We supply packing-line builders, who put our machines at the end of sack and carton lines. They now ask us for a four-axis palletizing robot arm, sold from our catalogue with our own control cabinet.

1. Carry 180 kg, gripper included, at a reach of 3,030 mm from the turning axis to the tool axis.
2. At 2 m from the turning axis, bring the tool face from 0.4 to 1.8 m above the floor. Serve pallets all round, over ±180 degrees.
3. Keep the load level in every position, also when power fails.
4. Reach 140 deg/s in turning, 112 deg/s in each arm movement and 270 deg/s at the tool. Repeat positions within ±1 mm.
5. Tool face to ISO 9409-1-125-6-M10, with air at 6 bar, 24 V at 2 A and ten signals beside it.
6. Stand within 1.6 m square on concrete that allows 10 kN of pull per fixing. Supply cables don't count.
7. Without its floor fixing, weigh at most 1,300 kg and take lift-truck forks of 125 x 50 mm.
8. Our cabinet gives each axis 400 V three-phase, 20 A continuous and 50 A peak. Its lines end in two size 24B rectangular plugs.
9. Work indoors at 5 to 40 °C, in flour and cement dust.
10. Hold the load when the mains fails, and restart after a weekend without a reference run.
11. Solid end stops on turning and on both arm movements, which take the drive's full torque undamaged.
12. We build 200 a year, at a works cost of no more than 30,000 euros without the cabinet.

We are machine builders with our own foundry and machine shop. We can't grind gear teeth, and at this volume we won't pay for permanent moulds.

## Design

## What the load asks of the arm

At full stretch the payload alone puts 180 x 9.81 x 2.55 m = 4.5 kN m on the shoulder. Links, drives and wrist bring this to about 11 kN m, an estimate. A hard stop can tip the foot with about 25 kN m: 12.25 from the shoulder drive, 6.8 from its balancer and some 6 from offset weight and centrifugal force.

## Keeping the load level

| Option | Result |
|---|---|
| Driven wrist pitch | Another motor, reducer and brake at the far end; level depends on control |
| Gantry | Always level, but needs a frame round every pallet |
| Two parallelograms | Level without power; six bearing pivots |

I choose the parallelograms. The lower arm is 1,250 mm, the forearm 1,320. The elbow stops 13 degrees short of straight, which leaves 2,553 mm from shoulder to wrist. With the shoulder 255 forward and the tool 230 beyond the wrist, reach is 3,038 mm.

A parallelogram loses its hold when crank and link line up. The rear crank (420 mm, rising 27.4 degrees) stays at least 19 degrees clear over the shoulder's range of 43 back to 92 forward. The front crank (395 mm) stays 24 degrees clear while the controller keeps the forearm between 15 above level and 108 below.

## Where the elbow motor goes

A motor at the turntable would need a push rod. On a 400 mm crank that rod carries 12,250 / 0.4 = 31 kN, with two more pivots and dead centres of its own. A motor on the elbow puts about 79 kg of motor and reducer there, or 79 x 9.81 x 1.25 = 0.97 kN m at the shoulder. I accept that, because the shoulder needs a balancer anyway.

A counterweight 0.6 m behind the shoulder would need 6,800 / (9.81 x 0.6) = 1,155 kg, nearly the whole mass allowance. A nitrogen spring does it instead: 240 bar on a 45 mm rod gives 38 kN, rising to 51. With the arm level it pushes about 50 kN on a 135 mm lever, or 6.8 kN m. Should its gas leak, the shoulder's brake alone must hold 11 kN m, so it needs more than 11,000 / 160 = 69 N m at the motor. How much more is set once the arm's parts are weighed, for it must also stop an arm that already sinks.

## Four drives

| Axis | Needed | Motor x ratio | Reducer rated |
|---|---|---|---|
| Waist | 7.8 kN m peak; full speed in about 1 s | 35 x 126 = 4.4 kN m | 3.1 kN m |
| Shoulder | about 4.3 kN m held | 35 x 160 = 5.6 | 4.9 |
| Elbow | (180 + 60) x 9.81 x 1.32 = 3.1, plus about 0.6 for the links | 5.6 | 4.9 |
| Tool | about 0.45 kN m, for 180 kg at 0.4 m from the axis, to 270 deg/s in 0.3 s | 6 x 100 = 0.6 | 0.51 |

The waist's 7.8 kN m is a peak for starts and stops, 2.5 times its reducer's rating. At 48 A the servo could give 4.4 x 48 / 17 = 12 kN m, so I set its drive to stop at 7.8. Whether the average over a work cycle stays within 3.1 is to be tested. Shoulder and elbow could give 5.6 x 48 / 17 = 15.8 kN m, so I set their drives to stop at 12.25. After losses I rate shoulder and elbow at 4.7 kN m. Three axes share one type of 5.5 kW servo, of 17 A, which keeps cost and spares down.

The lower arm is held from its left only, which leaves its right free for triangle and balancer. The price is a reducer with tapered roller main bearings, rated 20 kN m and 75 kN. Fourteen M16 of class 10.9 on a 220 circle hold by friction: 14 x 104 kN x 0.15 x 0.11 m = 24 kN m, against a peak of 12.25. With 74 kN across the joint as well, each takes about 12.25 / 0.11 / 14 + 74 / 14 = 13 of 15.6 kN.

## A full turn with cables inside

A motor on the waist's axis would force the cables round the outside. I set it 150 mm off the axis, with a 22:78 spur stage into a hollow reducer and a tube of 70 bore through the middle. The teeth are hobbed and hardened but not ground. Their 0.3 mm of backlash becomes 0.3 / 117 / 35.6 x 3,030 = 0.2 mm at full reach.

Sleeve and leads fill 44% of the tube's 68 mm bushes. They have 0.8 m free to twist, or 225 degrees a metre at the end of travel. The sleeve then follows the arm in clamps, with loops at elbow and wrist.

A fixed waist stop would take away part of the turn. Here a peg pushes a sliding dog, which meets its buffer at ±181 degrees. The peak torque is 7,800 / 0.268 = 29 kN there, and bends the peg's 40 mm shank to about 195 MPa.

## Iron, plate and bar

Welded boxes need many cut plates, stress relief and long welding for each arm. Aluminium has under half of iron's stiffness. Sand-cast ductile iron suits the foundry and needs only patterns and core boxes.

| Pieces | Material | Process and what it asks |
|---|---|---|
| Base, turntable, post, arms, triangle, links, wrist | Ductile iron | Sand-cast, milled or bored; drafted walls, 3 mm stock on fitting faces |
| Floor plate, brackets, stop block | S235 | Laser-cut, drilled or tapped; two pieces bent |
| Caps, retainers, tool flange, cable tube | C45 | Turned and drilled; the retainers' rims hardened and ground |
| Pins, shafts, stop dog and peg | 42CrMo4 | Turned or milled, hardened; fits ground |
| Pinion, centre gear | 16MnCr5 | Hobbed, case-hardened |
| Balancer's thrust rings | Phosphor bronze | Turned |
| Encoder battery board | FR4 | Etched, soldered |

Walls run from 16 mm in the base to 9 in the forearm. Servos, reducers, bearings, seals, gas spring, plugs and buffers are bought.

## Pivots that live in dust

Each of the linkage's six pivots has two tapered roller bearings, lip seals or closed caps, and shims that set the preload. The links use 32007s; the wrist has a 33009 on its left and, on the link's side, a 33209. The triangle's hub has a 33212 beside the links, where the load is highest, and a 33009 outside. A bellows covers the balancer's rod.

## The floor

Bolted straight down through its own eight holes, the base would pull 25 x 0.443 / 0.796 = 14 kN on the worst fixing, when it tips over a corner. A 1,430 mm square plate puts three anchors in each outer row, 1,144 apart: 25 / 1.144 / 3 = 7.3 kN. Over a corner, with all twelve sharing, it is 25 x 0.743 / 2.88 = 6.5. Two openings of 148 x 90 in the base take the forks.

## Building and servicing it

1. Anchor the plate; fit the base, waist stop, cable tube and waist reducer from above.
2. Lower the turntable on; add its motor, the post and the connector plate.
3. Fit the shoulder drive and lower arm, then the forearm with its drive, then the wrist.
4. Fit links and triangle, and shim the bearings.
5. Pin the gas spring in empty, then charge it. Bleed it before drawing a pin.
6. Lay the harness, fill the grease and set the zeros with an 8 mm gauge pin.

The encoders' cell hangs on a lid that opens from outside with the mains on.

## Check against the brief

| Need | Verdict |
|---|---|
| 1. Load, reach | Reach met, 3,038 mm. Load not yet shown: shoulder at 4.3 of 4.7 kN m is an estimate, and about 4.65 at 5 °C, where the gas pushes 5% less. To be worked out from weighed parts, then tested |
| 2. Work space | Met at 2 m out: 0.4 m with the forearm 54 degrees below level, 2.03 m with it 15 above; ±180 degrees |
| 3. Level | Met by the linkage: links as long as their arms, 1,250 and 1,320 mm |
| 4. Speed | Motor speeds and ratios give 140, 112, 112 and 270 deg/s; under full load to be tested, as is repeatability. The shoulder's 4.3 kN m at 112 deg/s takes 8.4 kW from a 5.5 kW motor, so its short-time torque at 3,000 rpm must be settled first |
| 5. Tool face, services | Met: six M10 on 125 mm, air coupling, 12 poles for 24 V and ten signals |
| 6. Floor | 1,430 mm met; 7.3 kN rests on the estimated tipping load, to be recalculated with weighed parts |
| 7. Mass, forks | About 1,100 kg, to be weighed; openings met |
| 8. Cabinet | Met: 17 A, 48 A peak, two 24B plugs |
| 9. Surroundings | Missed at 40 °C in the worst case; dust to be tested |
| 10. Power loss | Missed until the shoulder's brake is sized; the other brakes and the back-up cell are to be tested |
| 11. End stops | Missed in part |
| 12. Cost | Not costed, which must be done before release. Sand castings, the shared servo and unground gears serve it |

At 20 °C a quick balancer stroke together with the waist's peak asks about 74 of the shoulder bearing's 75 kN, too close for an estimate. At 40 °C the gas pushes 7% harder, so the controller must start and stop the waist more gently while the shoulder moves fast; how gently is to be worked out.

When the forearm runs into its upper stop, the front link sees up to 74 kN. The link pulls outside both wrist bearings and puts 74 x 263 / 172 = 113 kN on the right one; square to that comes 72 of the stop's 74 x 149 / 78 = 141 kN, together about 134. A 33009 like the left one is good for only about 100, so a 33209 sits there, good for 143, in a boss of 118 mm for the left one's 108. The 45 mm shaft is bent by 134 x 0.036 = 4.8 kN m, or 540 MPa, and its steel yields at 650. That covers the drive's torque, the bearing by only 7% and without its preload, which must still be added in; a run at speed can still mark the bearing, which is then changed. The opened elbow has no buffer of its own, only the controller's limit. Past that, the forearm's upper stop, 17 degrees above level, catches it at most 92 + 17 - 90 = 19 degrees beyond straight; that arms and sleeve have room there must still be checked. The shoulder's buffers see 12,250 / 0.212 = 58 kN at peak torque, the forward one 16,550 / 0.212 = 78 with the outstretched arm's weight, and one that is hit at speed is changed. Beside these and the folded elbow's buffer, iron faces must meet before the torque crushes the polyurethane. The waist's buffers take about 15 deg/s of overrun; full speed, some 9.5 kJ, is left to controller and brake, so the controller's limit must be safety-rated.

The thinnest fatigue margins are at the lower arm's window and the turntable's gusset, which I want calculated before release and strain-gauged on the first robot.

The stops and the shoulder's brake aren't yet settled in the model that follows; they must be before release, and the limits in drives and controller before the first run.

design.py (build123d, millimetres) builds the pieces and their assembly, and ends with product, the parts list, where each made piece names the folder of its shop programs. Its other words: bodies: what moves as one, the first standing still; joins: how the copies of a body hold; joints: a tree, each at 0 in the pose drawn; stops: copies that meet at the end of a range; loops: pins that close a linkage; couples: gears, screws, belts and cables; followers: pushed along until they touch; springs: their two ends; cables: drawn only; order: each copy with the way it comes from, and how far; show: about six seconds of the product at work; stands: false if it is held, hung or bolted down; mounted: what a wall, door or bench holds; pushed: stays until it is moved on; yearly: how many are made in a year; spec: the ratings, loads, sizes and flows of such a product; drives: what moves each axis; tools: tool points with their payload; unit: two parts of one bought reducer or screw. Part 1 of 5:

FILE: design.py
"""Four-axis palletizing robot: 180 kg, 3030 mm reach, two parallelograms that keep the flange level.

The arm points to -x, its motors face -y. Every casting of the arm keeps the robot's own y, so that
a crosswise size reads the same in each of them.
"""
import math
from dataclasses import dataclass, replace
from functools import cache

from build123d import *


# ---------------------------------------------------------------- axes and pose
SHOULDER_X, SHOULDER_Z = -255, 615
LOWER_ARM, FOREARM, WRIST_REACH = 1250, 1320, 230
REAR_CRANK, REAR_CRANK_ANGLE = 420, 27.4        # short side of the rear parallelogram
FRONT_CRANK, FRONT_CRANK_ANGLE = 395, 140.9     # short side of the front parallelogram
BASE_TURN, ARM_LEAN, FOREARM_DROP, FLANGE_TURN = 8.2, 11.4, 34.4, -17

# ---------------------------------------------------------------- shop practice
STOCK = 3           # on machined faces of castings
DRAFT = 1.5         # on cast walls, unless another is given
LEAD_IN = 0.6       # chamfer of bores and shaft ends
PITCH = {3: 0.5, 4: 0.7, 5: 0.8, 6: 1, 8: 1.25, 10: 1.5, 12: 1.75, 16: 2, 20: 2.5}
TAP_DRILL = {3: 2.5, 4: 3.3, 5: 4.2, 6: 5, 8: 6.8, 10: 8.5, 12: 10.2, 16: 14, 20: 17.5}
CLEARANCE = {3: 3.4, 4: 4.5, 5: 5.5, 6: 6.6, 8: 9, 10: 11, 12: 13.5, 16: 17.5, 20: 22}
CAP_HEAD = {3: (5.5, 2.5), 4: (7, 3), 5: (8.5, 4), 6: (10, 5), 8: (13, 6), 10: (16, 8), 12: (18, 10), 16: (24, 14), 20: (30, 17)}  # ISO 4762: head, key
COUNTERBORE = {5: 10, 6: 11, 8: 15, 10: 18, 12: 20, 16: 26, 20: 33}


# ================================================================ sketching aids
def polar(radius, angle, about=(0, 0)):
    return about[0] + radius * math.cos(math.radians(angle)), about[1] + radius * math.sin(math.radians(angle))


def bolt_circle(diameter, count, start=0):
    return [polar(diameter / 2, start + 360 * k / count) for k in range(count)]


def clusters(diameter, count, step, middles):
    """Groups of holes on one circle, as they lie over the three posts of a reducer's carrier."""
    return [polar(diameter / 2, middle + step * (k - (count - 1) / 2)) for middle in middles for k in range(count)]


def left(y, at=(0, 0)):
    """The face at y that looks toward -y; its coordinates are x and z, measured from at."""
    return Plane((at[0], y, at[1]), x_dir=(1, 0, 0), z_dir=(0, -1, 0))


def right(y, at=(0, 0)):
    """The face at y that looks toward +y; its coordinates are x and -z, measured from at."""
    return Plane((at[0], y, at[1]), x_dir=(1, 0, 0), z_dir=(0, 1, 0))


def up(z, at=(0, 0)):
    return Plane((*at, z), x_dir=(1, 0, 0), z_dir=(0, 0, 1))


def down(z, at=(0, 0)):
    return Plane((*at, z), x_dir=(1, 0, 0), z_dir=(0, 0, -1))


def rear(x, at=(0, 0)):
    """The face at x that looks toward +x; its coordinates are y and z, measured from at."""
    return Plane((x, *at), x_dir=(0, 1, 0), z_dir=(1, 0, 0))


def fore(x, at=(0, 0)):
    return Plane((x, *at), x_dir=(0, -1, 0), z_dir=(-1, 0, 0))


def behind(spots):
    """The same spots, seen from the other side."""
    return [(u, -v) for u, v in spots]


def behind_rings(rings):
    """The same outline, seen from the other side."""
    return [(u, -v, radius) for u, v, radius in rings[::-1]]


def corners(*points):
    """Rings for belt() that round the corners (u, v, radius) of an anticlockwise polygon."""
    rings = []
    for before, (u, v, radius), after in zip(points[-1:] + points[:-1], points, points[1:] + points[:1]):
        a, b = (Vector(p[0] - u, p[1] - v).normalized() for p in (before, after))
        centre = Vector(u, v) + (a + b).normalized() * (radius / math.sin(math.radians(a.get_angle(b)) / 2))
        rings.append((centre.X, centre.Y, radius if b.cross(a).Z > 0 else -radius))
    return rings


def oblong(u0, v0, u1, v1, radius):
    return corners((u0, v0, radius), (u1, v0, radius), (u1, v1, radius), (u0, v1, radius))


def centred(width, height, radius):
    return oblong(-width / 2, -height / 2, width / 2, height / 2, radius)


def belt(rings, grow=0):
    """The outline of a belt laid anticlockwise round rings (u, v, radius); it runs behind those of negative radius."""
    if len(rings) == 1:
        return Wire.make_circle(rings[0][2] + grow, Plane((*rings[0][:2], 0)))
    normals = []
    for a, b in zip(rings, rings[1:] + rings[:1]):
        heading = math.atan2(b[1] - a[1], b[0] - a[0])
        normals.append(math.degrees(heading - math.acos((a[2] - b[2]) / math.dist(a[:2], b[:2]))))
    edges = []
    for k, (u, v, radius) in enumerate(rings):
        start, end, after = normals[k - 1], normals[k], rings[(k + 1) % len(rings)]
        sweep = (end - start) % 360 if radius > 0 else -((start - end) % 360)
        arc = [polar(radius + grow, start + sweep * f, (u, v)) for f in (0, 0.5, 1)]
        edges += [Edge.make_three_point_arc(*arc), Edge.make_line(arc[2], polar(after[2] + grow, end, after[:2]))]
    return Wire(edges)


def drafted(plane, rings, height, back=0, edge=0, draft=DRAFT):
    """A cast boss, plate or pocket: widest on the plane, drawn height along its normal and back against it, its far edges rounded."""
    levels = sorted({-back, 0, height})
    sections = [belt(rings, -abs(z) * math.tan(math.radians(draft))).moved(Location((0, 0, z))) for z in levels]
    solid = Solid.make_loft(sections, ruled=True)
    if edge:
        ends = [face for face in solid.faces().filter_by(Plane.XY) if abs(face.center().Z) > 0.01]
        solid = solid.fillet(edge, [e for face in ends for e in face.edges()])
    return solid.moved(plane.location)


def boss(plane, diameter, height, back=0, edge=0, draft=DRAFT):
    return drafted(plane, [(0, 0, diameter / 2)], height, back, edge, draft)


def cast_hole(plane, bore, height, back):
    """The hole that the pattern leaves for a bore: it narrows from both faces to the parting, which is the plane."""
    waist = bore / 2 - STOCK - 0.03 * max(height, back)
    return Solid.revolve(section([(0, -back - 1), (waist + 0.03 * back, -back - 1), (waist, 0), (waist + 0.03 * height, height + 1), (0, height + 1)]), 360, Axis.Z).moved(plane.location)


def prism(plane, rings, height):
    return Solid.extrude(Face(belt(rings)), (0, 0, height)).moved(plane.location)


def turned(outside, inside=(), lead_in=LEAD_IN):
    """The half section of a round piece, from its steps (diameter, from z, to z), with the outer corners chamfered."""
    bore = [(d / 2, z) for d, z0, z1 in inside for z in (z0, z1)] or [(0, outside[0][1]), (0, outside[-1][2])]
    points = [(d / 2, z) for d, z0, z1 in outside for z in (z0, z1)] + bore[::-1]
    profile = []
    for before, point, after in zip(points[-1:] + points[:-1], points, points[1:] + points[:1]):
        a, b = (Vector(p[0] - point[0], p[1] - point[1]) for p in (before, after))
        if point[0] and b.cross(a).Z > 0 and min(a.length, b.length) > 2 * lead_in:
            profile += [(point[0] + lead_in * way.X, point[1] + lead_in * way.Y) for way in (a.normalized(), b.normalized())]
        else:
            profile.append(point)
    return profile


def section(profile):
    """The sketch of a half section (radius, z), to revolve about Z."""
    return Face(Wire.make_polygon([(r, 0, z) for r, z in profile]))


def revolved(profile):
    return Solid.revolve(section(profile), 360, Axis.Z)


# ================================================================ machined features
@dataclass
class Facing:
    """Takes the stock off a pad, within a circle of that diameter or a rectangle of that size; hole is the cored opening in it."""
    plane: Plane
    size: object
    hole: float = 0

    def solids(self):
        if isinstance(self.size, tuple):
            w, h = self.size
            return [prism(self.plane, oblong(-w / 2, -h / 2, w / 2, h / 2, 10), STOCK + 2)]
        return [Solid.make_cylinder(self.size / 2, STOCK + 2, self.plane)]


@dataclass
class Seat:
    """A stepped bore from the plane inward: steps are (diameter, depth), and hole is the opening that the last step ends in."""
    plane: Plane
    steps: list
    hole: float = 0

    def solids(self):
        profile, top = [(0, STOCK + 2), (self.steps[0][0] / 2 + LEAD_IN, STOCK + 2)], 0
        for diameter, depth in self.steps:
            mouth = [(diameter / 2 + LEAD_IN, -top), (diameter / 2, -top - LEAD_IN)] if not top or depth - top >= 10 else [(diameter / 2, -top)]
            profile += [*mouth, (diameter / 2, -depth)]
            top = depth
        return [Solid.revolve(section(profile + [(0, -top)]), 360, Axis.Z).moved(self.plane.location)]

    def cored(self, beyond=0, above=STOCK + 1):
        """The rough hole that the core leaves for it, with stock all round."""
        profile, top = [(0, above)], above
        for diameter, depth in self.steps:
            profile += [(diameter / 2 - STOCK, top), (diameter / 2 - STOCK, STOCK - depth)]
            top = STOCK - depth
        if self.hole:
            profile += [(self.hole / 2, top), (self.hole / 2, top := top - STOCK - beyond)]
        else:
            profile[-1] = (profile[-1][0], top := top - (STOCK + beyond if beyond else 0))
        return Solid.revolve(section(profile + [(0, top)]), 360, Axis.Z).moved(self.plane.location)


@dataclass
class Pocket:
    """An oblong recess of that size and corner radius, from the plane inward."""
    plane: Plane
    size: tuple
    radius: float
    depth: float

    def rings(self):
        return centred(*self.size, self.radius)

    def solids(self):
        return [prism(self.plane.offset(-self.depth), self.rings(), self.depth + STOCK + 2)]

    def cored(self):
        """The rough recess that the pattern leaves for it, with stock on its walls and floor."""
        grow = self.depth * math.tan(math.radians(DRAFT)) + STOCK
        return drafted(self.plane.offset(STOCK - self.depth), [(u, v, radius - grow) for u, v, radius in self.rings()], self.depth + 2, draft=-DRAFT)


@dataclass
class Holes:
    """Holes for screws of a size: "clear" goes through depth, under a counterbore of sunk; "tap" is threaded to depth and drilled
    three pitches further, or to drilled; "tap through" is threaded all the way; "drill" and "ream" have the size as their diameter."""
    plane: Plane
    spots: list
    kind: str
    size: float
    depth: float
    sunk: float = 0
    drilled: float = 0
    point: float = 140

    def bore(self):
        """Diameter and depth of the drilled hole, without its point."""
        if self.kind == "tap":
            return TAP_DRILL[self.size], self.drilled or self.depth + 3 * PITCH[self.size]
        if self.kind == "tap through":
            return TAP_DRILL[self.size], self.depth + 1
        return (CLEARANCE[self.size], self.depth + 1) if self.kind == "clear" else (self.size, self.depth)

    def solids(self):
        diameter, depth = self.bore()
        steps = [(diameter, depth)]
        if self.kind == "tap":
            steps.insert(0, (self.size, self.depth))
        elif self.kind == "tap through":
            steps = [(self.size, depth)]
        elif self.sunk:
            steps.insert(0, (COUNTERBORE[self.size], self.sunk))
        tops = [-0.5] + [z for _, z in steps]
        profile = [(d / 2, -z) for (d, z1), z0 in zip(steps, tops) for z in (z0, z1)]
        point = depth + diameter / 2 / math.tan(math.radians(self.point / 2))
        tool = Solid.revolve(section([(0, 0.5), *profile, (0, -point)]), 360, Axis.Z)
        return [tool.moved(self.plane.location * Location(spot)) for spot in self.spots]

    def seats(self):
        """Where the screws' heads bear."""
        return [self.plane.location * Location((*spot, -self.sunk)) for spot in self.spots]


def machine(cuts):
    """Cuts the features from the piece that is being built."""
    for kind in (Facing, Seat, Pocket, Holes):
        if tools := [solid for cut in cuts if isinstance(cut, kind) for solid in cut.solids()]:
            add(tools, mode=Mode.SUBTRACT)


def box_section(plane, u0, u1, y0, y1, parting, bevels, wall=0):
    """The section of an arm on a plane whose axes are u and y: a box with four bevels (along u, along y), drafted from the parting.
    With wall, the room inside it."""
    slope, points = math.tan(math.radians(DRAFT)), []
    bevels = [(max(a - 0.5 * wall, 6), max(b - 0.5 * wall, 6)) for a, b in bevels]
    u0, u1, y0, y1 = u0 + wall, u1 - wall, y0 + wall, y1 - wall
    for (u, y, su, sy), (a, b) in zip(((u0, y0, 1, 1), (u1, y0, -1, 1), (u1, y1, -1, -1), (u0, y1, 1, -1)), bevels):
        pair = [(u + su * slope * abs(y + sy * b - parting), y + sy * b, 7), (u + su * (a + 2), y, 7)]
        points += pair[::su * sy] + [(u, parting, 0)] * (su * sy < 0)
    rounded = Face(Wire.make_polygon([p[:2] for p in points]))
    bends = [v for v in rounded.vertices() if abs(v.Y - parting) > 0.01]
    return rounded.fillet_2d(4 if wall else 7, bends).outer_wire().moved(plane.location)


def between(rows, at):
    """The row of sizes at a station, on a curve through the given rows that never overshoots them."""
    steps = [b[0] - a[0] for a, b in zip(rows, rows[1:])]
    rates = [[(v - u) / h for u, v in zip(a, b)] for a, b, h in zip(rows, rows[1:], steps)]
    slopes = [rates[0], *([2 * p * q / (p + q) if p * q > 0 else 0 for p, q in zip(a, b)] for a, b in zip(rates, rates[1:])), rates[-1]]
    k = max(sum(row[0] <= at for row in rows[:-1]) - 1, 0)
    t, h = (at - rows[k][0]) / steps[k], steps[k]
    return [(1 + 2 * t) * (1 - t) ** 2 * a + t * (1 - t) ** 2 * h * p + t * t * (3 - 2 * t) * b + t * t * (t - 1) * h * q
            for a, b, p, q in zip(rows[k], rows[k + 1], slopes[k], slopes[k + 1])]


def stations(start, end, count):
    return [start + (end - start) * k / (count - 1) for k in range(count)]


def spun(plane, spin):
    """The plane, turned about its normal."""
    return Plane(plane.origin, x_dir=plane.x_dir.rotate(Axis((0, 0, 0), plane.z_dir), spin), z_dir=plane.z_dir)


# ================================================================ sizes that several pieces share
@dataclass(frozen=True)
class Servo:
    frame: float
    length: float
    spigot: float
    circle: float
    screw: int
    flange: float
    shaft: float
    shaft_length: float
    key: float
    seal: tuple     # the lip seal behind it in the casting

    def spots(self):
        return bolt_circle(self.circle, 4, 45)

    def seat(self, face):
        return Seat(face, [(self.spigot, 6), (self.seal[1], 10 + self.seal[2])], hole=self.seal[0] + 8)


MAIN_SERVO = Servo(176, 250, 114.3, 200, 12, 18, 35, 79, 10, (75, 95, 10))
WRIST_SERVO = Servo(110, 200, 95, 130, 8, 12, 19, 55, 6, (40, 55, 7))


@dataclass(frozen=True)
class Reducer:
    """A two-stage cycloidal reducer; heights are measured from its output face."""
    outside: float
    case: float
    carrier: float
    length: float
    flange: tuple
    circle: float
    screws: int
    screw: int
    bore: float
    ratio: float
    posts: float    # the angle of one of the carrier's three posts
    dowel: tuple    # where the dowel stands in the output face, which clocks the link
    rollers: tuple = (0, 0)     # how much larger across and wider its main bearings are, where they have tapered rollers for balls

    def spots(self):
        return bolt_circle(self.circle, self.screws, 180 / self.screws)


WAIST_REDUCER = Reducer(432, 370, 336, 124, (26, 66), 400, 16, 16, 104, 35.6, -110, polar(150, -71.25))
SHOULDER_REDUCER = Reducer(330, 284, 250, 136, (42, 72), 310, 24, 12, 62, 160, 270, polar(70, 270), (12, 7))
ELBOW_REDUCER = Reducer(320, 272, 250, 122, (42, 72), 299, 24, 12, 62, 160, 322, polar(107, 281))
WRIST_REDUCER = Reducer(186, 156, 136, 70, (23, 40), 172, 16, 6, 32, 100, 30, polar(30, 30))
DOWEL, DOWEL_DEPTH = 10, 12                     # in each output face, and as far out of it
# Beside a spigot or a round dowel stands a diamond dowel: it clocks the piece, and leaves the distance between the two free.
DIAMONDS, DIAMOND_FLANK = {10: (10.02, 9.92, 2), 16: (20.03, 15.85, 2.5)}, 30       # for each size of hole: the p6 shank, the head across its two lands, and their width

PARALLEL_Y, EYE, EYE_WIDTH = 175, 94, 72        # the plane of both levelling links, and their eyes
EYE_LEFT, EYE_RIGHT = PARALLEL_Y - EYE_WIDTH / 2, PARALLEL_Y + EYE_WIDTH / 2
PIN_SEAT, PIN_GAP, PIN_COLLAR = 50, 6, 58       # a link pin in the boss that carries it
POST_BOSS_Y, WRIST_LINK_Y, TRIANGLE_BOSS_Y = (52, EYE_LEFT - PIN_GAP), (65, EYE_LEFT - PIN_GAP), (EYE_RIGHT + PIN_GAP, 285)
CAP_RIM_SPOTS = bolt_circle(74, 6, 30)
BALANCER_Y, BALANCER_PIN, BALANCER_GAP, BALANCER_FACE = 198, 30, 64, 280
BALANCER_PIN_LENGTH = 144
NEEDLE_BEARING, INNER_RING, BALANCER_EYE = (47, 40), 38, 60     # in the balancer's eyes: outside and width; outside and width of the ring on which it runs
STOP, STOP_THICK = 40, 25                       # the polyurethane buffers of the shoulder's and the elbow's hard stops; one that is hit at speed is changed
ZERO_PIN = 8                                    # a gauge pin through two links finds an axis's zero
KEEPER_SPOTS, KEEPER_PIN_SPOTS = [(0, 29), (0, -29), (-29, 0)], [(0, 8), (0, -8)]
PLATE_SPOTS, TAB_SPOTS = [(-44, 0), (44, 0)], [(-13, 0), (13, 0)]       # where harness plates and tabs are screwed on
WIDE_PLATE_SPOTS, RIM_PLATE_SPOTS = [(-47, -17), (47, -17), (47, 17), (-47, 17)], [(-22, 0), (22, 0)]
BRACKET_SPOTS = [(-36, 0), (36, 0)]
HARNESS, THIN_HARNESS, HARNESS_GUIDE = 38, 28, 42       # the sleeve's two sizes, and the clamp in which it slides
POWER_LEAD, ENCODER_LEAD = 16, 7                # of the waist's and the shoulder's servo
LEAD_SPOTS = [(-30, 0), (30, 0)]                # the screws of the clamps that hold these four
PLUG = 10                                       # grease plugs


def pin_boss_cuts(at, faces, rim_screws):
    outer, inner = (left(faces[0], at), right(faces[1], at))[::1 if rim_screws else -1]
    cuts = [Facing(outer, EYE + 12), Facing(inner, EYE + 12), Seat(inner, [(PIN_SEAT, faces[1] - faces[0] + 1)])]
    return cuts + [Holes(outer, CAP_RIM_SPOTS, "tap", 6, 14)] * rim_screws


def pad(plane, spots, height, radius, stock=0):
    """The cast pad under a harness plate or tab; those of the tabs stay as cast."""
    return drafted(plane.offset(-height), [(*spot, radius) for spot in spots], height + stock)


def tab_cuts(plane):
    return [Holes(plane, TAB_SPOTS, "tap", 6, 10)]


def earth_cuts(plane):
    """For the screw of an earth lead; its seat is masked from the paint"""
    return [Holes(plane, [(0, 0)], "tap", 6, 12)]


def plaque(start, end, z, height):
    """The outline of the oval recess that bears an axis's number."""
    return [(start + height / 2, z, height / 2), (end - height / 2, z, height / 2)]


def plate_cuts(plane, spots):
    return [Facing(plane, tuple(2 * max(sizes) + 44 for sizes in zip(*spots))), Holes(plane, spots, "tap", 8, 12)]


def balancer_cuts(at):
    face = right(BALANCER_FACE, at)
    return [Holes(face, [(0, 0)], "ream", BALANCER_PIN, BALANCER_PIN_LENGTH + 2, point=118), Holes(face, KEEPER_SPOTS, "tap", 6, 14)]


# ================================================================ floor plate and base
PLATE, PLATE_THICK, PLATE_CORNER = 1430, 25, 170
ANCHOR_SPOTS = [(a * 572, b * 478) for a in (-1, 1) for b in (-1, 0, 1)] + [(b * 478, a * 572) for a in (-1, 1) for b in (-1, 0, 1)]
LIFTING_SPOTS = [(a * 337, b * 590) for a in (-1, 1) for b in (-1, 1)]
FOOT_SPOTS = [(a * p, b * q) for a in (-1, 1) for b in (-1, 1) for p, q in ((352, 274), (274, 352))]
DOWEL_SPOTS = [(313, 313), (-313, -313)]        # the diamond dowel, then the round one
# The diamond dowel's shank is caught between the floor of its seat and the base, and is driven out through the hole under it
DIAMOND_SEAT, DIAMOND_SHANK = Holes(up(PLATE_THICK), DOWEL_SPOTS[:1], "ream", 20, 19, point=118), 18
JACK_SPOTS = behind(DOWEL_SPOTS)        # two screws there lift the base off its dowels
FLOOR_PLATE_CUTS = [Holes(up(PLATE_THICK), FOOT_SPOTS + LIFTING_SPOTS, "tap through", 20, PLATE_THICK),
                    Holes(up(PLATE_THICK), ANCHOR_SPOTS, "clear", 20, PLATE_THICK), Holes(up(PLATE_THICK), DOWEL_SPOTS[1:], "ream", 16, PLATE_THICK + 2),
                    Holes(up(PLATE_THICK), DIAMOND_SEAT.spots, "drill", 10, PLATE_THICK + 2), DIAMOND_SEAT]


def make_floor_plate():
    with BuildPart() as plate:
        with BuildSketch():
            RectangleRounded(PLATE, PLATE, PLATE_CORNER)
        extrude(amount=PLATE_THICK)
        machine(FLOOR_PLATE_CUTS)
    return plate.part


BASE, BASE_CORNER, BASE_FLANGE, BASE_DECK, BASE_TOP = 764, 478, 52, 232, 252
BASE_WALL = 16
BASE_NECK = 448
BOX_X, BOX_HALF, BOX_TOP = 330, 173, 248
CONNECTOR_Z, CONNECTOR_OPENING = 152, (290, 140)
CONNECTOR_SPOTS = [(y, z) for y in (-157, -52, 52, 157) for z in (-81, 81)]
BOX_FACE = rear(BOX_X, (0, CONNECTOR_Z))
FORK_WAYS = [(side * 264, 150) for side in (-1, 1)]        # openings for a lift truck's forks: y, z
WING_SPOTS = [(x, side * y) for side in (-1, 1) for x, y in ((-75, 345), (75, 345), (-75, 275), (75, 275))]
# The sump shuts the waist's grease room from below. The cable tube stands on its hub, and it drains to the front
SUMP, SUMP_FLOOR, SUMP_WALL, SUMP_HUB = 344, 180, 14, (140, 160, 185)      # the hub: diameter, from z, to z
CABLE_TUBE, TUBE_FLANGE, TUBE_FOOT, TUBE_SPOTS = 80, 116, 182, bolt_circle(100, 4, 45)
DRAIN, BASE_EARTH = fore(-268, (0, SUMP_FLOOR + 5)), rear(200, (60, 188))
# The waist's stop: a peg under the turntable shoves a dog along a milled trough, under a slotted guide, so that a whole turn stays free. The dog's foot
# then meets a buffer, and when that is crushed its lug meets the slot's end. The drive's peak torque is 29 kN there: 200 MPa in the peg, 150 in the lug.
# The buffers take an overrun of 15 degrees a second with the load at full reach; from higher speeds the controller's limits and the brake stop the waist
DOG_AT, DOG_TRAVEL, DOG_CRUSH, DOG_TOP = (268, 0), 44, 10, 286
DOG_FOOT, DOG_LUG, DOG_PLAY = (49, 76), (32, 36), 0.6       # across and along the trough; the play is over the foot
GUIDE_THICK, DOG_GUIDE_SPOTS = 15, [(x, y) for x in (-34, 34) for y in (-72, -24, 24, 72)]
GUIDE_SEAT = Pocket(up(BOX_TOP, DOG_AT), (88, 270), 40, 12)
DOG_SEAT, TROUGH_END = BOX_TOP - GUIDE_SEAT.depth, DOG_FOOT[1] / 2 + DOG_TRAVEL + STOP
DOG_TROUGH = Pocket(up(DOG_SEAT, DOG_AT), (DOG_FOOT[0] + 1, 2 * TROUGH_END), 11, STOP_THICK + 2)
DOG_FLOOR = DOG_SEAT - DOG_TROUGH.depth
WAIST_ZERO = (212, -112)
BASE_SEAT = Seat(up(BASE_TOP), [(WAIST_REDUCER.case, 44)], hole=SUMP)
TUBE_SEAT = Seat(up(SUMP_HUB[2]), [(TUBE_FLANGE + 1, SUMP_HUB[2] - TUBE_FOOT), (CABLE_TUBE, SUMP_HUB[2] - SUMP_HUB[1] + 1)])
BASE_FOOT_HOLES = Holes(up(BASE_FLANGE + 1), FOOT_SPOTS, "clear", 20, BASE_FLANGE + 1 - PLATE_THICK, sunk=2)
BASE_CUTS = [Facing(down(PLATE_THICK), (BASE + 24, BASE + 24)), Facing(up(BASE_TOP), BASE_NECK + 6, WAIST_REDUCER.case - 10), BASE_SEAT, BASE_FOOT_HOLES,
             Holes(up(BASE_TOP), WAIST_REDUCER.spots(), "tap", 16, 31), Holes(up(BASE_FLANGE + 1), DOWEL_SPOTS, "ream", 16, 31),
             Holes(up(BASE_FLANGE + 1), JACK_SPOTS, "tap through", 16, BASE_FLANGE + 1 - PLATE_THICK),
             Holes(up(BASE_DECK + 1), WING_SPOTS, "tap through", 12, BASE_WALL + 2), TUBE_SEAT, Holes(up(TUBE_FOOT), TUBE_SPOTS, "tap", 6, 12),
             GUIDE_SEAT, DOG_TROUGH, Holes(DOG_TROUGH.plane, DOG_GUIDE_SPOTS, "tap", 8, 16), Holes(up(BOX_TOP), [WAIST_ZERO], "ream", ZERO_PIN, 12),
             Facing(BOX_FACE, (2 * BOX_HALF + 20, 196)), Holes(BOX_FACE, CONNECTOR_SPOTS, "tap", 6, 12, drilled=14), *earth_cuts(BASE_EARTH),
             Holes(DRAIN, [(0, 0)], "tap", PLUG, 13, drilled=-DRAIN.origin.X - SUMP / 2 + 6)]


def base_wings(wall=0):
    """The body: flat at the sides, arched and sloping at front and rear."""
    def plan(z):
        x, half = 208 - 0.67 * (z - BASE_FLANGE) - 1.3 * wall, 378 - wall - 0.02 * (z - BASE_FLANGE)
        return belt(corners((-x, -half, 6), (x, -half, 6), (x + 300, 0, 560), (x, half, 6), (-x, half, 6), (-x - 300, 0, 560))).moved(Location((0, 0, z)))
    low, high = (PLATE_THICK - 12, BASE_DECK - wall) if wall else (BASE_FLANGE - 2, BASE_DECK)
    body = Solid.make_loft([plan(max(low, BASE_FLANGE - 2)), plan(high)], ruled=True)
    if wall:
        return body.fuse(Solid.extrude(Face(plan(BASE_FLANGE - 2)), (0, 0, low - BASE_FLANGE + 2)))
    return body.fillet(4, body.faces().sort_by(Axis.Z)[-1].edges())


@cache
def base_skin():
    with BuildPart() as base:
        reach = math.sqrt(BASE_CORNER ** 2 - (BASE / 2) ** 2)
        outline = [polar(1, 90 * k) for k in range(4)]
        points = [(c * p - s * q, s * p + c * q, r) for c, s in outline for p, q, r in ((BASE / 2, -reach, 12), (BASE / 2, reach, 12), (341, 341, 300))]
        add(drafted(up(PLATE_THICK - STOCK), corners(*points), BASE_FLANGE - PLATE_THICK + STOCK, edge=3))
        add(base_wings() - Solid.make_box(200, 800, 300, Plane((BOX_X, -400, 0))))
        add(boss(up(BASE_DECK - 40), BASE_NECK + 2, BASE_TOP + STOCK - BASE_DECK + 40))
        add(drafted(up(BASE_FLANGE - 2), oblong(150, -BOX_HALF - 3, BOX_X + STOCK + 2, BOX_HALF + 4, 8), BOX_TOP - BASE_FLANGE + 2, edge=4, draft=1.1))
        add(drafted(up(DRAIN.origin.Z - 45), oblong(DRAIN.origin.X - 0.8, -18, -215, 18, 5), 63, edge=3, draft=1))
    return base.part


@cache
def base_core():
    """The hollow and every opening into it."""
    with BuildPart() as core:
        add(base_wings(BASE_WALL))
        add(prism(up(PLATE_THICK - 12), oblong(140, BASE_WALL + 6 - BOX_HALF, BOX_X - BASE_WALL, BOX_HALF - BASE_WALL - 6, 12), BOX_TOP - BASE_WALL - PLATE_THICK + 12))
        add(boss(up(BASE_TOP - 42), BASE_NECK + 2, 60, draft=0), mode=Mode.SUBTRACT)
        w, h = CONNECTOR_OPENING
        add(prism(BOX_FACE.offset(-30), oblong(-w / 2, -h / 2, w / 2, h / 2, 14), 50))
        low, (hub, hub_low, _) = SUMP_FLOOR - SUMP_WALL, SUMP_HUB
        add([boss(up(low + 50), SUMP + 2 * SUMP_WALL + 2, 0, 50, edge=8), boss(up(low + 50), BASE_NECK - 26, 0, 19, edge=4), boss(up(low + 2), hub, 0, low + 2 - hub_low, edge=3),
             prism(up(low + 4), oblong(DRAIN.origin.X - 14, -16, -160, 16, 4), 50), prism(up(low + 6), oblong(150, 44, BASE_EARTH.origin.X, 76, 4), 44),
             prism(up(DOG_SEAT - 24), oblong(200, -TROUGH_END - 14, BOX_X - BASE_WALL - 1, TROUGH_END + 14, 20), 30),
             prism(up(DOG_FLOOR - 11, DOG_AT), centred(DOG_TROUGH.size[0] + 20, 2 * TROUGH_END + 20, 18), 20)], mode=Mode.SUBTRACT)
        for y, z in FORK_WAYS:
            add(prism(Plane((-310, y, z), x_dir=(0, 1, 0), z_dir=(1, 0, 0)), oblong(-74, -45, 74, 45, 16), 620))
    return core.part


@cache
def base_sump():
    """The room over the sump's floor, with the rough hole for the cable tube"""
    (hub, low, high), seat = SUMP_HUB, BASE_SEAT.steps[0]
    return revolved([(0, low - 1), (CABLE_TUBE / 2 - STOCK, low - 1), (CABLE_TUBE / 2 - STOCK, high), (hub / 2 - 4, high), (hub / 2, SUMP_FLOOR), (SUMP / 2 - 3, SUMP_FLOOR), (SUMP / 2, SUMP_FLOOR + 3),
                     (SUMP / 2, BASE_TOP - seat[1] + STOCK), (seat[0] / 2 - STOCK, BASE_TOP - seat[1] + STOCK), (seat[0] / 2 - STOCK, BASE_TOP + 20), (0, BASE_TOP + 20)])


def dog_trough():
    """The rough recess for the dog and its guide"""
    return GUIDE_SEAT.cored() + DOG_TROUGH.cored()


@cache
def base_casting():
    return base_skin() - base_core() - base_sump() - dog_trough()


def make_base():
    with BuildPart() as base:
        add(base_casting())
        machine(BASE_CUTS)
    return base.part


# ================================================================ turntable and post
SHOULDER = (SHOULDER_X, SHOULDER_Z)
POST_PIVOT = polar(REAR_CRANK, REAR_CRANK_ANGLE, SHOULDER)
WAIST_OUTPUT = BASE_TOP + WAIST_REDUCER.flange[1]
BOWL, BOWL_BOTTOM, BOWL_FLOOR, BOWL_WALL = 544, WAIST_OUTPUT - 5, 336, 15
RIM_Z, RIM_SLOPE = 478, 10                      # the left rim falls toward the rear
RIGHT_RIM = [(260, 368), (125, 373), (-5, 421), (-12, 421), (-15, 392), (-57, 392), (-60, 419), (-145, 398), (-245, 356), (-300, 346)]
HUB, HUB_TOP, DOME, DOME_TOP = 352, 380, 146, 402
GEAR_ROOM, GEAR_ROOM_TOP = 252, 368
GEAR_MODULE, PINION_TEETH, CENTRE_TEETH = 3, 22, 78
WAIST_MOTOR_ANGLE, WAIST_MOTOR_Z = -77.5, 453
WAIST_MOTOR_AT = polar(GEAR_MODULE * (PINION_TEETH + CENTRE_TEETH) / 2, WAIST_MOTOR_ANGLE)
WAIST_MOTOR_FEET = [(WAIST_MOTOR_AT[0] + x, WAIST_MOTOR_AT[1] + y) for x, y in MAIN_SERVO.spots()]
CENTRE_BEARING, TUBE_SEAL = (100, 125, 13), (CABLE_TUBE, 100, 10)       # ball bearing 61820, and the lip seal on the cable tube
DRUM, DRUM_LEFT, SHOULDER_MOTOR_Y = 356, -105, -168
PEDESTAL, PEDESTAL_TOP = (56, 26, 226, 132), 588
POST_FLANGE, POST_FLANGE_RIGHT = 16, 160
PEDESTAL_AT = ((PEDESTAL[0] + PEDESTAL[2]) / 2, (PEDESTAL[1] + POST_FLANGE_RIGHT) / 2)
POST_SPOTS = [(x, y) for y in (38, 148) for x in (72, 141, 210)]
POST_DOWELS = [(106, 148), (176, 148)]
BALANCER_FOOT = (148, 462)
# The waist's output has a ring of 32 holes, one of them the dowel's. Fifteen take screws, all from above: in the open, beside the pedestal,
# through the motor's pad and through the pedestal
WAIST_RING, WAIST_SCREW_Z = bolt_circle(300, 32, 3.75), 368
WAIST_SCREW_ROWS = [(HUB_TOP + 1, range(7, 15)), (HUB_TOP + 1, (30, 31, 0)), (WAIST_MOTOR_Z + STOCK + 1, (22, 28)), (PEDESTAL_TOP + STOCK + 1, (2, 3))]
PEG_AT, PEG, PEG_SHANK, PEG_BOTTOM = (-DOG_AT[0], 0), 44, (40, 50), 256     # of the waist's stop
LEAD_SEAT = spun(up(430, (178, -68)), -140)
FRONT_STOP = Plane((-458, -22, 549), x_dir=Vector(1, 0, 0).rotate(Axis.Y, -12), z_dir=Vector(0, 0, 1).rotate(Axis.Y, -12))      # the seat of the shoulder's forward buffer
SHOULDER_ZERO = polar(196, 5)                                           # in line when the lower arm stands upright
VENT_BOSS = up(SHOULDER_Z + 112, (SHOULDER_X, -124))
BOWL_TAB = spun(up(446, (238, -12)), -52)
RIM_TABS = [spun(down(BOWL_BOTTOM, polar(radius, angle)), -angle - 90) for radius, angle in ((248, 47), (216, 99))]
RIM_FORK_AT = spun(down(BOWL_BOTTOM, polar(240, 84)), -84 - 90)
RIM_PLATE_AT = right(BOWL / 2 + 4, (-9, BOWL_BOTTOM + 13))

WAIST_OUTPUT_SEAT = Seat(down(BOWL_BOTTOM), [(WAIST_REDUCER.carrier, 5)], hole=GEAR_ROOM)
CENTRE_SEAT = Seat(down(GEAR_ROOM_TOP), [(CENTRE_BEARING[1] - 0.02, CENTRE_BEARING[2]), (114, 15), (TUBE_SEAL[1], 15 + TUBE_SEAL[2]),
                                         (CABLE_TUBE + 4, DOME_TOP - GEAR_ROOM_TOP + 1)])      # the bearing's seat is N7
PEG_SEAT, PEG_BOSS = Seat(down(BOWL_BOTTOM, PEG_AT), [(PEG_SHANK[0], PEG_SHANK[1] + 2)]), 70
WAIST_MOTOR_SEAT = MAIN_SERVO.seat(up(WAIST_MOTOR_Z, WAIST_MOTOR_AT))
SHOULDER_SEAT = Seat(right(0, SHOULDER), [(SHOULDER_REDUCER.case, 50)], hole=SHOULDER_REDUCER.case - 6)
SHOULDER_MOTOR_SEAT = MAIN_SERVO.seat(left(SHOULDER_MOTOR_Y, SHOULDER))
WAIST_HOLES = [Holes(up(z), [WAIST_RING[k] for k in row], "clear", 12, z - WAIST_OUTPUT, sunk=z - WAIST_SCREW_Z) for z, row in WAIST_SCREW_ROWS]
WAIST_PLUG_HOLES = Holes(up(HUB_TOP), [polar(100, 150), polar(100, 75)], "tap through", PLUG, 14)
SHOULDER_PLUG_HOLES = Holes(left(DRUM_LEFT + 8, SHOULDER), [(0, 120), (0, -120)], "tap through", PLUG, 24)
TURNTABLE_CUTS = [
    Facing(down(BOWL_BOTTOM), HUB + 50, GEAR_ROOM), WAIST_OUTPUT_SEAT, CENTRE_SEAT, Holes(down(WAIST_OUTPUT), [WAIST_REDUCER.dowel], "ream", DOWEL, DOWEL_DEPTH + 3),
    Facing(PEG_SEAT.plane, PEG_BOSS + 4, PEG_SHANK[0] - 10), PEG_SEAT,
    Facing(WAIST_MOTOR_SEAT.plane, 150, 100), *[Facing(up(WAIST_MOTOR_Z, at), 36) for at in WAIST_MOTOR_FEET],
    WAIST_MOTOR_SEAT, Holes(WAIST_MOTOR_SEAT.plane, MAIN_SERVO.spots(), "tap", 12, 25), *WAIST_HOLES,
    Facing(up(PEDESTAL_TOP, PEDESTAL_AT), (192, 156)), Holes(up(PEDESTAL_TOP), POST_SPOTS, "tap", 10, 23), Holes(up(PEDESTAL_TOP), POST_DOWELS, "ream", 8, 14),
    *tab_cuts(BOWL_TAB), *[cut for tab in (*RIM_TABS, RIM_FORK_AT) for cut in tab_cuts(tab)], Holes(LEAD_SEAT, LEAD_SPOTS, "tap", 6, 12),
    WAIST_PLUG_HOLES, Holes(VENT_BOSS, [(0, 0)], "tap", PLUG, 13, drilled=42), Holes(up(BOWL_FLOOR), [WAIST_ZERO], "ream", ZERO_PIN, BOWL_FLOOR - BOWL_BOTTOM + 2),
    Holes(FRONT_STOP, [(0, 0)], "tap", 8, 17),
    Facing(SHOULDER_SEAT.plane, DRUM + 8, SHOULDER_REDUCER.case - 10), SHOULDER_SEAT, Holes(SHOULDER_SEAT.plane, SHOULDER_REDUCER.spots(), "tap", 12, 24),
    Facing(right(BALANCER_FACE, (BALANCER_FOOT[0], 412)), (100, 222)), *balancer_cuts(BALANCER_FOOT), Holes(RIM_PLATE_AT, RIM_PLATE_SPOTS, "tap", 6, 10),
    Facing(SHOULDER_MOTOR_SEAT.plane, (204, 204)), SHOULDER_MOTOR_SEAT, Holes(SHOULDER_MOTOR_SEAT.plane, MAIN_SERVO.spots(), "tap", 12, 25),
    SHOULDER_PLUG_HOLES, Holes(left(-42, SHOULDER), [SHOULDER_ZERO], "ream", ZERO_PIN, 42)]
GUSSET_SIDE, GUSSET_BLEND = ((BOWL_BOTTOM + 2, -214), (496, -232)), 120       # z and y of its left side, below and above; the radius in which that runs into the bowl
DRUM_FILLET = 16
GUSSET_WEB, PAD_FILLET = 30, 10         # the web in the gusset under the drum's left wall, and the fillet between the gusset's back and the waist motor's pad


def gusset(wall=0):
    """The sloping web that carries the drum out over the bowl's edge."""
    def plan(z, front, side, radius):
        return belt(corners((front + 1.4 * wall, side + wall, radius - wall), (-56 - 1.4 * wall, side + wall, 8), (-56 - 1.4 * wall, -1 - wall, 8), (front + 1.4 * wall, -1 - wall, 8))).moved(Location((0, 0, z)))
    (low, near), (high, far) = GUSSET_SIDE
    return Solid.make_loft([plan(low - 10 * bool(wall), -268 + 9 * bool(wall), near, 60), plan(high - wall, -432 + 0.9 * wall, far, 130)], ruled=True)


def gusset_blend():
    def plan(z, side):
        bowl, y = BOWL / 2 - (z - BOWL_BOTTOM) * math.tan(math.radians(1)), side - GUSSET_BLEND
        centre = (-math.sqrt((bowl + GUSSET_BLEND) ** 2 - y ** 2), y)
        toward = math.degrees(math.atan2(-y, -centre[0]))
        arc = [(*polar(GUSSET_BLEND + 0.2, angle, centre), z) for angle in (90, (90 + toward) / 2, toward)]
        root = (*polar(GUSSET_BLEND + 12, (90 + toward) / 2, centre), z)
        return Wire([Edge.make_three_point_arc(*arc), Edge.make_line(arc[2], root), Edge.make_line(root, arc[0])])
    return Solid.make_loft([plan(*level) for level in GUSSET_SIDE], ruled=True)


def drum_saddle():
    """The two fillets in which the drum stands on the gusset."""
    deck = GUSSET_SIDE[1][0] - SHOULDER_Z
    angle = math.degrees(math.asin((deck + DRUM_FILLET) / (DRUM / 2 + DRUM_FILLET)))
    centre = polar(DRUM / 2 + DRUM_FILLET, angle)
    half = [(centre[0], deck - 5.2, 5), (*centre, -DRUM_FILLET), (*polar(DRUM / 2 - 7, angle + 2), 7)]
    return drafted(left(-4, SHOULDER), half + [(-u, v, radius) for u, v, radius in half[::-1]], -4 - DRUM_LEFT, edge=3, draft=0.5)

@cache
def turntable_casting():
    with BuildPart() as table:
        # the bowl, with a high rim on the left and a low one on the right
        add(boss(up(BOWL_BOTTOM + 1), BOWL, 220, draft=1))
        fillet(table.edges().sort_by(Axis.Z)[0], 4)
        split(bisect_by=Plane((0, 0, RIM_Z), z_dir=Vector(0, 0, 1).rotate(Axis.Y, RIM_SLOPE)), keep=Keep.BOTTOM)
        with BuildSketch(left(-2)):
            Polygon(*RIGHT_RIM[::-1], (300, 368), (300, 600), (-300, 600), align=None)
        extrude(amount=-300, mode=Mode.SUBTRACT)
        with BuildSketch(left(-300)):
            Polygon((-300, 440), (-150, 440), (-150, 600), (-300, 600), align=None)
        extrude(amount=-299, mode=Mode.SUBTRACT)
        hollow = boss(up(560), BOWL - 2 * BOWL_WALL - 2, 0, 560 - BOWL_FLOOR, edge=10, draft=1)
        add(hollow - prism(up(300), oblong(-400, -300, -66, -3, 6), 300), mode=Mode.SUBTRACT)
        add([gusset(), gusset_blend()])
        add(prism(left(20 - BOWL / 2), plaque(-36, 42, 356, 31), 30) - boss(up(BOWL_BOTTOM + 1), BOWL - 4, 100, draft=1), mode=Mode.SUBTRACT)
        add(boss(left(DRUM_LEFT, SHOULDER), DRUM - 30, 200, draft=0), mode=Mode.SUBTRACT)
        add(boss(up(BOWL_BOTTOM + 3), HUB + 40, 0, 3 + STOCK))
        add(boss(up(BOWL_FLOOR - 2), HUB, HUB_TOP - BOWL_FLOOR + 2, edge=5, draft=3))
        add(boss(up(HUB_TOP - 2), DOME, DOME_TOP - HUB_TOP + 2, edge=5, draft=5))
        add(drafted(up(WAIST_MOTOR_Z + 60, WAIST_MOTOR_AT), oblong(-92, -92, 92, 92, 22), 0, 62, draft=1), mode=Mode.SUBTRACT)
        add(drafted(up(BOWL_FLOOR - 2, WAIST_MOTOR_AT), oblong(-94, -92, 92, 92, 24), WAIST_MOTOR_Z - BOWL_FLOOR, draft=1))
        add(prism(up(BOWL_FLOOR - 2, WAIST_MOTOR_AT), oblong(20, -130, 92, -40, 8), WAIST_MOTOR_Z - BOWL_FLOOR - 6) & boss(up(300), BOWL - BOWL_WALL, 200, draft=0))
        add(boss(up(BOWL_FLOOR - 2, WAIST_RING[WAIST_SCREW_ROWS[2][1][-1]]), 36, WAIST_MOTOR_Z - BOWL_FLOOR, draft=1))
        add([boss(up(WAIST_MOTOR_Z - 4, WAIST_MOTOR_AT), 144, 4 + STOCK), *[boss(up(WAIST_MOTOR_Z - 4, at), 32, 4 + STOCK) for at in WAIST_MOTOR_FEET]])
        add(drafted(up(HUB_TOP - 2), corners((-64, -84, 3), (-24, -84, 3), (-24, -56, 3), (-48, -55, PAD_FILLET), (-50, -28, 3), (-64, -28, 3)), WAIST_MOTOR_Z - HUB_TOP, draft=1))
        # the drum of the shoulder, its motor pad, and the lugs of its two hard stops
        add(boss(right(STOCK, SHOULDER), DRUM + 2, 0, STOCK - DRUM_LEFT, edge=6, draft=0.5))
        add(drum_saddle())
        add(boss(left(DRUM_LEFT - 2, SHOULDER), DRUM - 32, 0, 10, edge=3, draft=20), mode=Mode.SUBTRACT)
        add(drafted(left(DRUM_LEFT + 12, SHOULDER), oblong(-98, -98, 98, 98, 24), DRUM_LEFT + 12 - SHOULDER_MOTOR_Y + STOCK, draft=3))
        add(drafted(VENT_BOSS.offset(-20), [(0, 0, 22), (0, 14, 23)], 20, edge=3))
        (x0, _, z0), (x1, _, z1) = (FRONT_STOP.from_local_coords((u, 0, 0)) for u in (50, -26))
        add(prism(left(-2), corners((-395, 452, 4), (-350, 500, 4), (x0, z0, 4), (x1, z1, 4), (x1 + 4, z1 - 16, 12)), 40))
        add(drafted(left(-2), corners((-160, 370, 4), (-48, 370, 4), (-48, 560, 20), (-16, 600, 20), (-28, 688.5, 6), (-90, 662.5, 4)), 40, edge=3))
        # the pedestal of the post, and the fork of the balancer
        x0, y0, x1, y1 = PEDESTAL
        add(drafted(up(BOWL_FLOOR - 2), oblong(x0 - 3, y0 - 3, x1 + 4, y1 + 3, 12), PEDESTAL_TOP - BOWL_FLOOR - 10, draft=0.7))
        add(drafted(up(PEDESTAL_TOP - 27), oblong(x0 - 1, y0 - 1, x1 + 1, POST_FLANGE_RIGHT + 1, 10), 27 + STOCK, draft=1))
        add(drafted(left(y0 - 6), oblong(132, 400, 196, 552, 14), 0, y1 - y0 - 10, edge=6, draft=3), mode=Mode.SUBTRACT)
        add(drafted(left(y1 + 4), oblong(30, 436, 122, 532, 18), 12, edge=3, draft=20), mode=Mode.SUBTRACT)      # room for the balancer's boot
        inner, outer = BALANCER_Y - BALANCER_GAP / 2, BALANCER_Y + BALANCER_GAP / 2
        add(boss(right(y1 - 18, BALANCER_FOOT), 80, inner - y1 + 18, edge=3, draft=3))
        x = BALANCER_FOOT[0]
        add(prism(right(outer), [(x - 30, -BOWL_BOTTOM - 14, 9), (x, -BALANCER_FOOT[1] - 6, 39), (x + 30, -BOWL_BOTTOM - 14, 9)], BALANCER_FACE + STOCK - outer))
        add(drafted(up(BOWL_BOTTOM + 7), oblong(x - 37, y1 - 10, x + 37, outer + 10, 6), 62, edge=4))
        add([pad(BOWL_TAB, TAB_SPOTS, BOWL_TAB.origin.Z - BOWL_FLOOR + 2, 11), *[pad(tab, TAB_SPOTS, 3, 10) for tab in (*RIM_TABS, RIM_FORK_AT)],
             pad(LEAD_SEAT, LEAD_SPOTS, LEAD_SEAT.origin.Z - BOWL_FLOOR + 2, 12), pad(RIM_PLATE_AT, RIM_PLATE_SPOTS, 12, 10)])
        add(turntable_hollows(), mode=Mode.SUBTRACT)
        add(boss(up(BOWL_BOTTOM + 2, PEG_AT), PEG_BOSS, PEG_SHANK[1] + 10, 2 + STOCK, edge=2))
        add(PEG_SEAT.cored(), mode=Mode.SUBTRACT)
    return table.part


@cache
def turntable_hollows():
    """Gear rooms, rough bores, and the hollows of gusset and pedestal"""
    with BuildPart() as room:
        add(gusset(BOWL_WALL))
        with BuildSketch(right(DRUM_LEFT, SHOULDER)):
            Rectangle(2 * DRUM, 2 * DRUM)
        extrude(amount=GUSSET_WEB, mode=Mode.SUBTRACT)
        fillet(room.edges(Select.NEW), BOWL_WALL / 2)
        add([boss(left(10, SHOULDER), DRUM, 300, draft=0), boss(up(250), HUB + 46, HUB_TOP + 10 - 250, draft=0)], mode=Mode.SUBTRACT)
        add(boss(up(BOWL_BOTTOM - 20), GEAR_ROOM, GEAR_ROOM_TOP - BOWL_BOTTOM + 20, edge=4, draft=0))
        add([WAIST_OUTPUT_SEAT.cored(), CENTRE_SEAT.cored(10)])
        add([WAIST_MOTOR_SEAT.cored(WAIST_MOTOR_Z - 20 - 329), boss(up(358, WAIST_MOTOR_AT), 124, 62, edge=8, draft=0)])
        add([SHOULDER_SEAT.cored(DRUM_LEFT * -1 - 79), SHOULDER_MOTOR_SEAT.cored(80)])
        add([boss(left(-70, SHOULDER), 150, 62, edge=10, draft=3), prism(left(110), oblong(74, 386, 208, 548, 16), 68)])
    return room.part


def make_turntable():
    with BuildPart() as table:
        add(turntable_casting())
        machine(TURNTABLE_CUTS)
    return table.part


POST_BOSS, POST_WEB = 106, (96, 130)
POST_SCREW_Z = PEDESTAL_TOP + POST_FLANGE - 1
POST_CUTS = [Facing(down(PEDESTAL_TOP, PEDESTAL_AT), (196, 160)), Holes(down(PEDESTAL_TOP), behind(POST_DOWELS), "ream", 8, POST_FLANGE + 3),
             Holes(down(PEDESTAL_TOP), behind(POST_SPOTS), "clear", 10, POST_FLANGE), *[Facing(up(POST_SCREW_Z, spot), 20) for spot in POST_SPOTS],
             *pin_boss_cuts(POST_PIVOT, POST_BOSS_Y, True)]


@cache
def post_casting():
    x0, y0, x1, _ = PEDESTAL
    x, z = POST_PIVOT
    foot, parting = PEDESTAL_TOP + POST_FLANGE, sum(POST_WEB) / 2
    with BuildPart() as post:
        add(drafted(left(parting), oblong(x0 - 1, PEDESTAL_TOP - STOCK - 0.8, x1 + 1, foot + 2.2, 4), parting - y0, POST_FLANGE_RIGHT - parting, draft=1.2))
        half = (POST_WEB[1] - POST_WEB[0]) / 2
        add(drafted(left(parting), [(x0 + 6, foot - 2, 4), (x1 - 6, foot - 2, 4), (x + 38, z - 52, 30), (x, z, 50), (x0 + 24, z - 55, 20)], half, half, edge=3))
        add(boss(left(parting, POST_PIVOT), POST_BOSS, parting - POST_BOSS_Y[0] + STOCK, POST_BOSS_Y[1] - parting + STOCK, edge=2))
        for low, high in ((104, x - 16), (178, x + 20)):
            add(drafted(left(parting), [(low, foot, 9), (high, z - 36, 9)], parting - POST_BOSS_Y[0] - 6, edge=3))
        add(cast_hole(left(parting, POST_PIVOT), PIN_SEAT, parting - POST_BOSS_Y[0] + STOCK, POST_BOSS_Y[1] - parting + STOCK), mode=Mode.SUBTRACT)
    return post.part


def make_post():
    with BuildPart() as post:
        add(post_casting())
        machine(POST_CUTS)
    return post.part


# ================================================================ lower arm (x to the rear, z along it)
# z, front x, rear x, right face y, rear bevel of the right face
ARM_ROWS = [(20, -214, 128, 276, 90), (150, -230, 116, 274, 85), (250, -237, 74, 262, 62), (340, -237, 50, 251, 52), (430, -226, 43, 247, 50), (520, -204, 48, 243, 50),
            (620, -184, 61, 239, 50), (760, -170, 80, 234, 50), (950, -153, 106, 232, 50), (1080, -147, 126, 232, 50), (1240, -144, 142, 232, 50)]
ARM_LEFT, ARM_PARTING = 10, 150
ARM_WALL = 13
ARM_FOOT, FOOT_LEFT, FOOT_FACE, FOOT_RIM = 356, 6, 120, 127
FOOT_ROOT, FOOT_RUN_OUT = 20, (-90, -150)       # the fillet from the plate into the box; z and x where the front wall ends in the rim
SHOULDER_OUTPUT, ELBOW_OUTPUT = SHOULDER_REDUCER.flange[1], 138
HEAD, HEAD_LEFT, HEAD_FACE, HEAD_RIM = 302, 133, 192, 200
SCOOP_FLOOR = HEAD_LEFT - 0.5
ELBOW = (0, LOWER_ARM)
BALANCER_HEAD, CHEEK_LEFT = (-135, 0), 252
ARM_WINDOW = corners((-112, 566, 22), (-36, 562, 22), (-24, 680, 22), (-100, 684, 22))
SCOOP = corners((-330, 440, 20), (-112, 868, 500), (36, 1030, 14), (74, 1010, 14), (330, 1030, 20), (330, 1500, 20), (-330, 1500, 20))
HEAD_BEVEL = [(HEAD_RIM - 2, (-260, 1290), (-96, 1196), (-30, 1100), (260, 1085)), (HEAD_RIM + 46, (-260, 1110), (-72, 1140), (-22, 960), (260, 945))]      # y, and its edge there
SHOULDER_RING = bolt_circle(220, 24)        # of the shoulder's output; the cheek leaves fourteen of them to a driver
SHOULDER_SPOTS = SHOULDER_RING[4:9] + SHOULDER_RING[15:]
CHEEK = corners((-196, -56, 50), (-118, -48, 60), (94, 2, 90), (102, 152, 48), (28, 152, 10), (10, 186, 10), (-136, 158, 20), (-150, 84, 20), (-207, 50, 20))
CHEEK_WINDOW = [(-42, 68, 16), (42, 68, 16), (55, 96, 17), (0, 58, 68), (-55, 96, 17)]
ELBOW_POSTS = [ELBOW_REDUCER.posts + 120 * k for k in range(3)]
ELBOW_SPOTS = clusters(214, 6, 12, ELBOW_POSTS) + clusters(166, 2, 20, ELBOW_POSTS)
STUB_SPOTS, STUB_PILOT = bolt_circle(104, 6), 60
LOW_PLATE, HIGH_PLATE = spun(right(258, (-66, 418)), 8), spun(right(242, (-6, 905)), 5)       # where the harness plates lie
ARM_EARTH = spun(right(237, (-15, 805)), -85)
ELBOW_ZERO = polar(176, 278)                        # in line when the forearm is square to the lower arm
FOOT_BRACKET_AT = spun(right(BALANCER_FACE, (-66, 136)), -10)
SHOULDER_STOP, ELBOW_STOP = spun(left(2, polar(212, 66.5)), 66.5 + 90), spun(left(SCOOP_FLOOR, (-62, 1054)), -16)      # a lug on +x of each backs its buffer

SHOULDER_OUTPUT_SEAT = Seat(left(SHOULDER_OUTPUT - 5), [(SHOULDER_REDUCER.carrier, 5)])
ELBOW_OUTPUT_SEAT = Seat(left(HEAD_LEFT, ELBOW), [(ELBOW_REDUCER.carrier, ELBOW_OUTPUT - HEAD_LEFT)])
STUB_SEAT = Seat(right(HEAD_FACE, ELBOW), [(STUB_PILOT, 7)])
SHOULDER_HOLES = Holes(right(FOOT_FACE + 3), behind(SHOULDER_SPOTS), "clear", 16, FOOT_FACE + 3 - SHOULDER_OUTPUT, sunk=8)
ELBOW_HOLES = Holes(STUB_SEAT.plane, behind(ELBOW_SPOTS), "clear", 12, HEAD_FACE - ELBOW_OUTPUT, sunk=13)
LOWER_ARM_CUTS = [
    SHOULDER_OUTPUT_SEAT, ELBOW_OUTPUT_SEAT,
    *[Holes(face, [(0, 0)], "tap", 8, 17) for face in (SHOULDER_STOP, ELBOW_STOP)], Holes(left(SHOULDER_OUTPUT), [SHOULDER_REDUCER.dowel], "ream", DOWEL, DOWEL_DEPTH + 3),
    Holes(left(FOOT_LEFT), [SHOULDER_ZERO], "ream", ZERO_PIN, 16), Holes(left(SCOOP_FLOOR, ELBOW), [ELBOW_ZERO], "ream", ZERO_PIN, 18),
    Facing(STUB_SEAT.plane, 250), STUB_SEAT, Holes(STUB_SEAT.plane, STUB_SPOTS, "tap", 10, 22), ELBOW_HOLES, SHOULDER_HOLES,
    Holes(STUB_SEAT.plane, behind([ELBOW_REDUCER.dowel]), "ream", DOWEL, HEAD_FACE - ELBOW_OUTPUT + 2), *earth_cuts(ARM_EARTH),
    Facing(right(BALANCER_FACE, (-52, 66)), (350, 270)), *balancer_cuts(BALANCER_HEAD), Holes(FOOT_BRACKET_AT, BRACKET_SPOTS, "tap", 8, 14),
    *plate_cuts(LOW_PLATE, WIDE_PLATE_SPOTS), *plate_cuts(HIGH_PLATE, PLATE_SPOTS)]


def arm_section(z, front, rear, face, bevel, wall=0):
    return box_section(up(z), front, rear, ARM_LEFT, face, ARM_PARTING, [(66, 58), (72, 62), (bevel, 45), (44, 42)], wall)


def arm_loft(start, end, wall=0):
    return Solid.make_loft([arm_section(z, *between(ARM_ROWS, z)[1:], wall) for z in stations(start, end, 16)])


def foot_run_out():
    """The left half of the box runs on down into the foot."""
    ends = [arm_section(*FOOT_RUN_OUT, *ARM_ROWS[0][2:]), arm_section(*ARM_ROWS[0])]
    return Solid.make_loft(ends, ruled=True).split(left(FOOT_RIM + 1))


def scoop(grow=0):
    """The relief on the left in which the forearm folds."""
    slope = math.tan(math.radians(22))
    return Solid.make_loft([belt(SCOOP, grow).moved(left(y).location * Location(((HEAD_LEFT - y) * slope * 0.75, (y - HEAD_LEFT) * slope * 0.66)))
                            for y in (SCOOP_FLOOR + grow, -10)], ruled=True)


def balancer_way():
    """The gap between the foot and the cheek, in which the balancer swings."""
    way = prism(left(CHEEK_LEFT), corners((-280, -200, 30), (230, -200, 30), (230, 196, 30), (-135, 64, 60), (-280, 64, 30)), CHEEK_LEFT - FOOT_RIM + 1)
    return way.fillet(FOOT_ROOT, way.faces().sort_by(Axis.Y)[0].edges())


def stop_lug(seat, height, root):
    """It takes the blow from the buffer, whose screw only holds it in place."""
    spread = root * math.tan(math.radians(1))
    outline = [(u, v, radius + spread) for u, v, radius in oblong(STOP / 2 + 0.5, -STOP / 2, 1.5 * STOP, STOP / 2, 4)]
    return drafted(seat.offset(-root), outline, height + root, edge=2, draft=1)
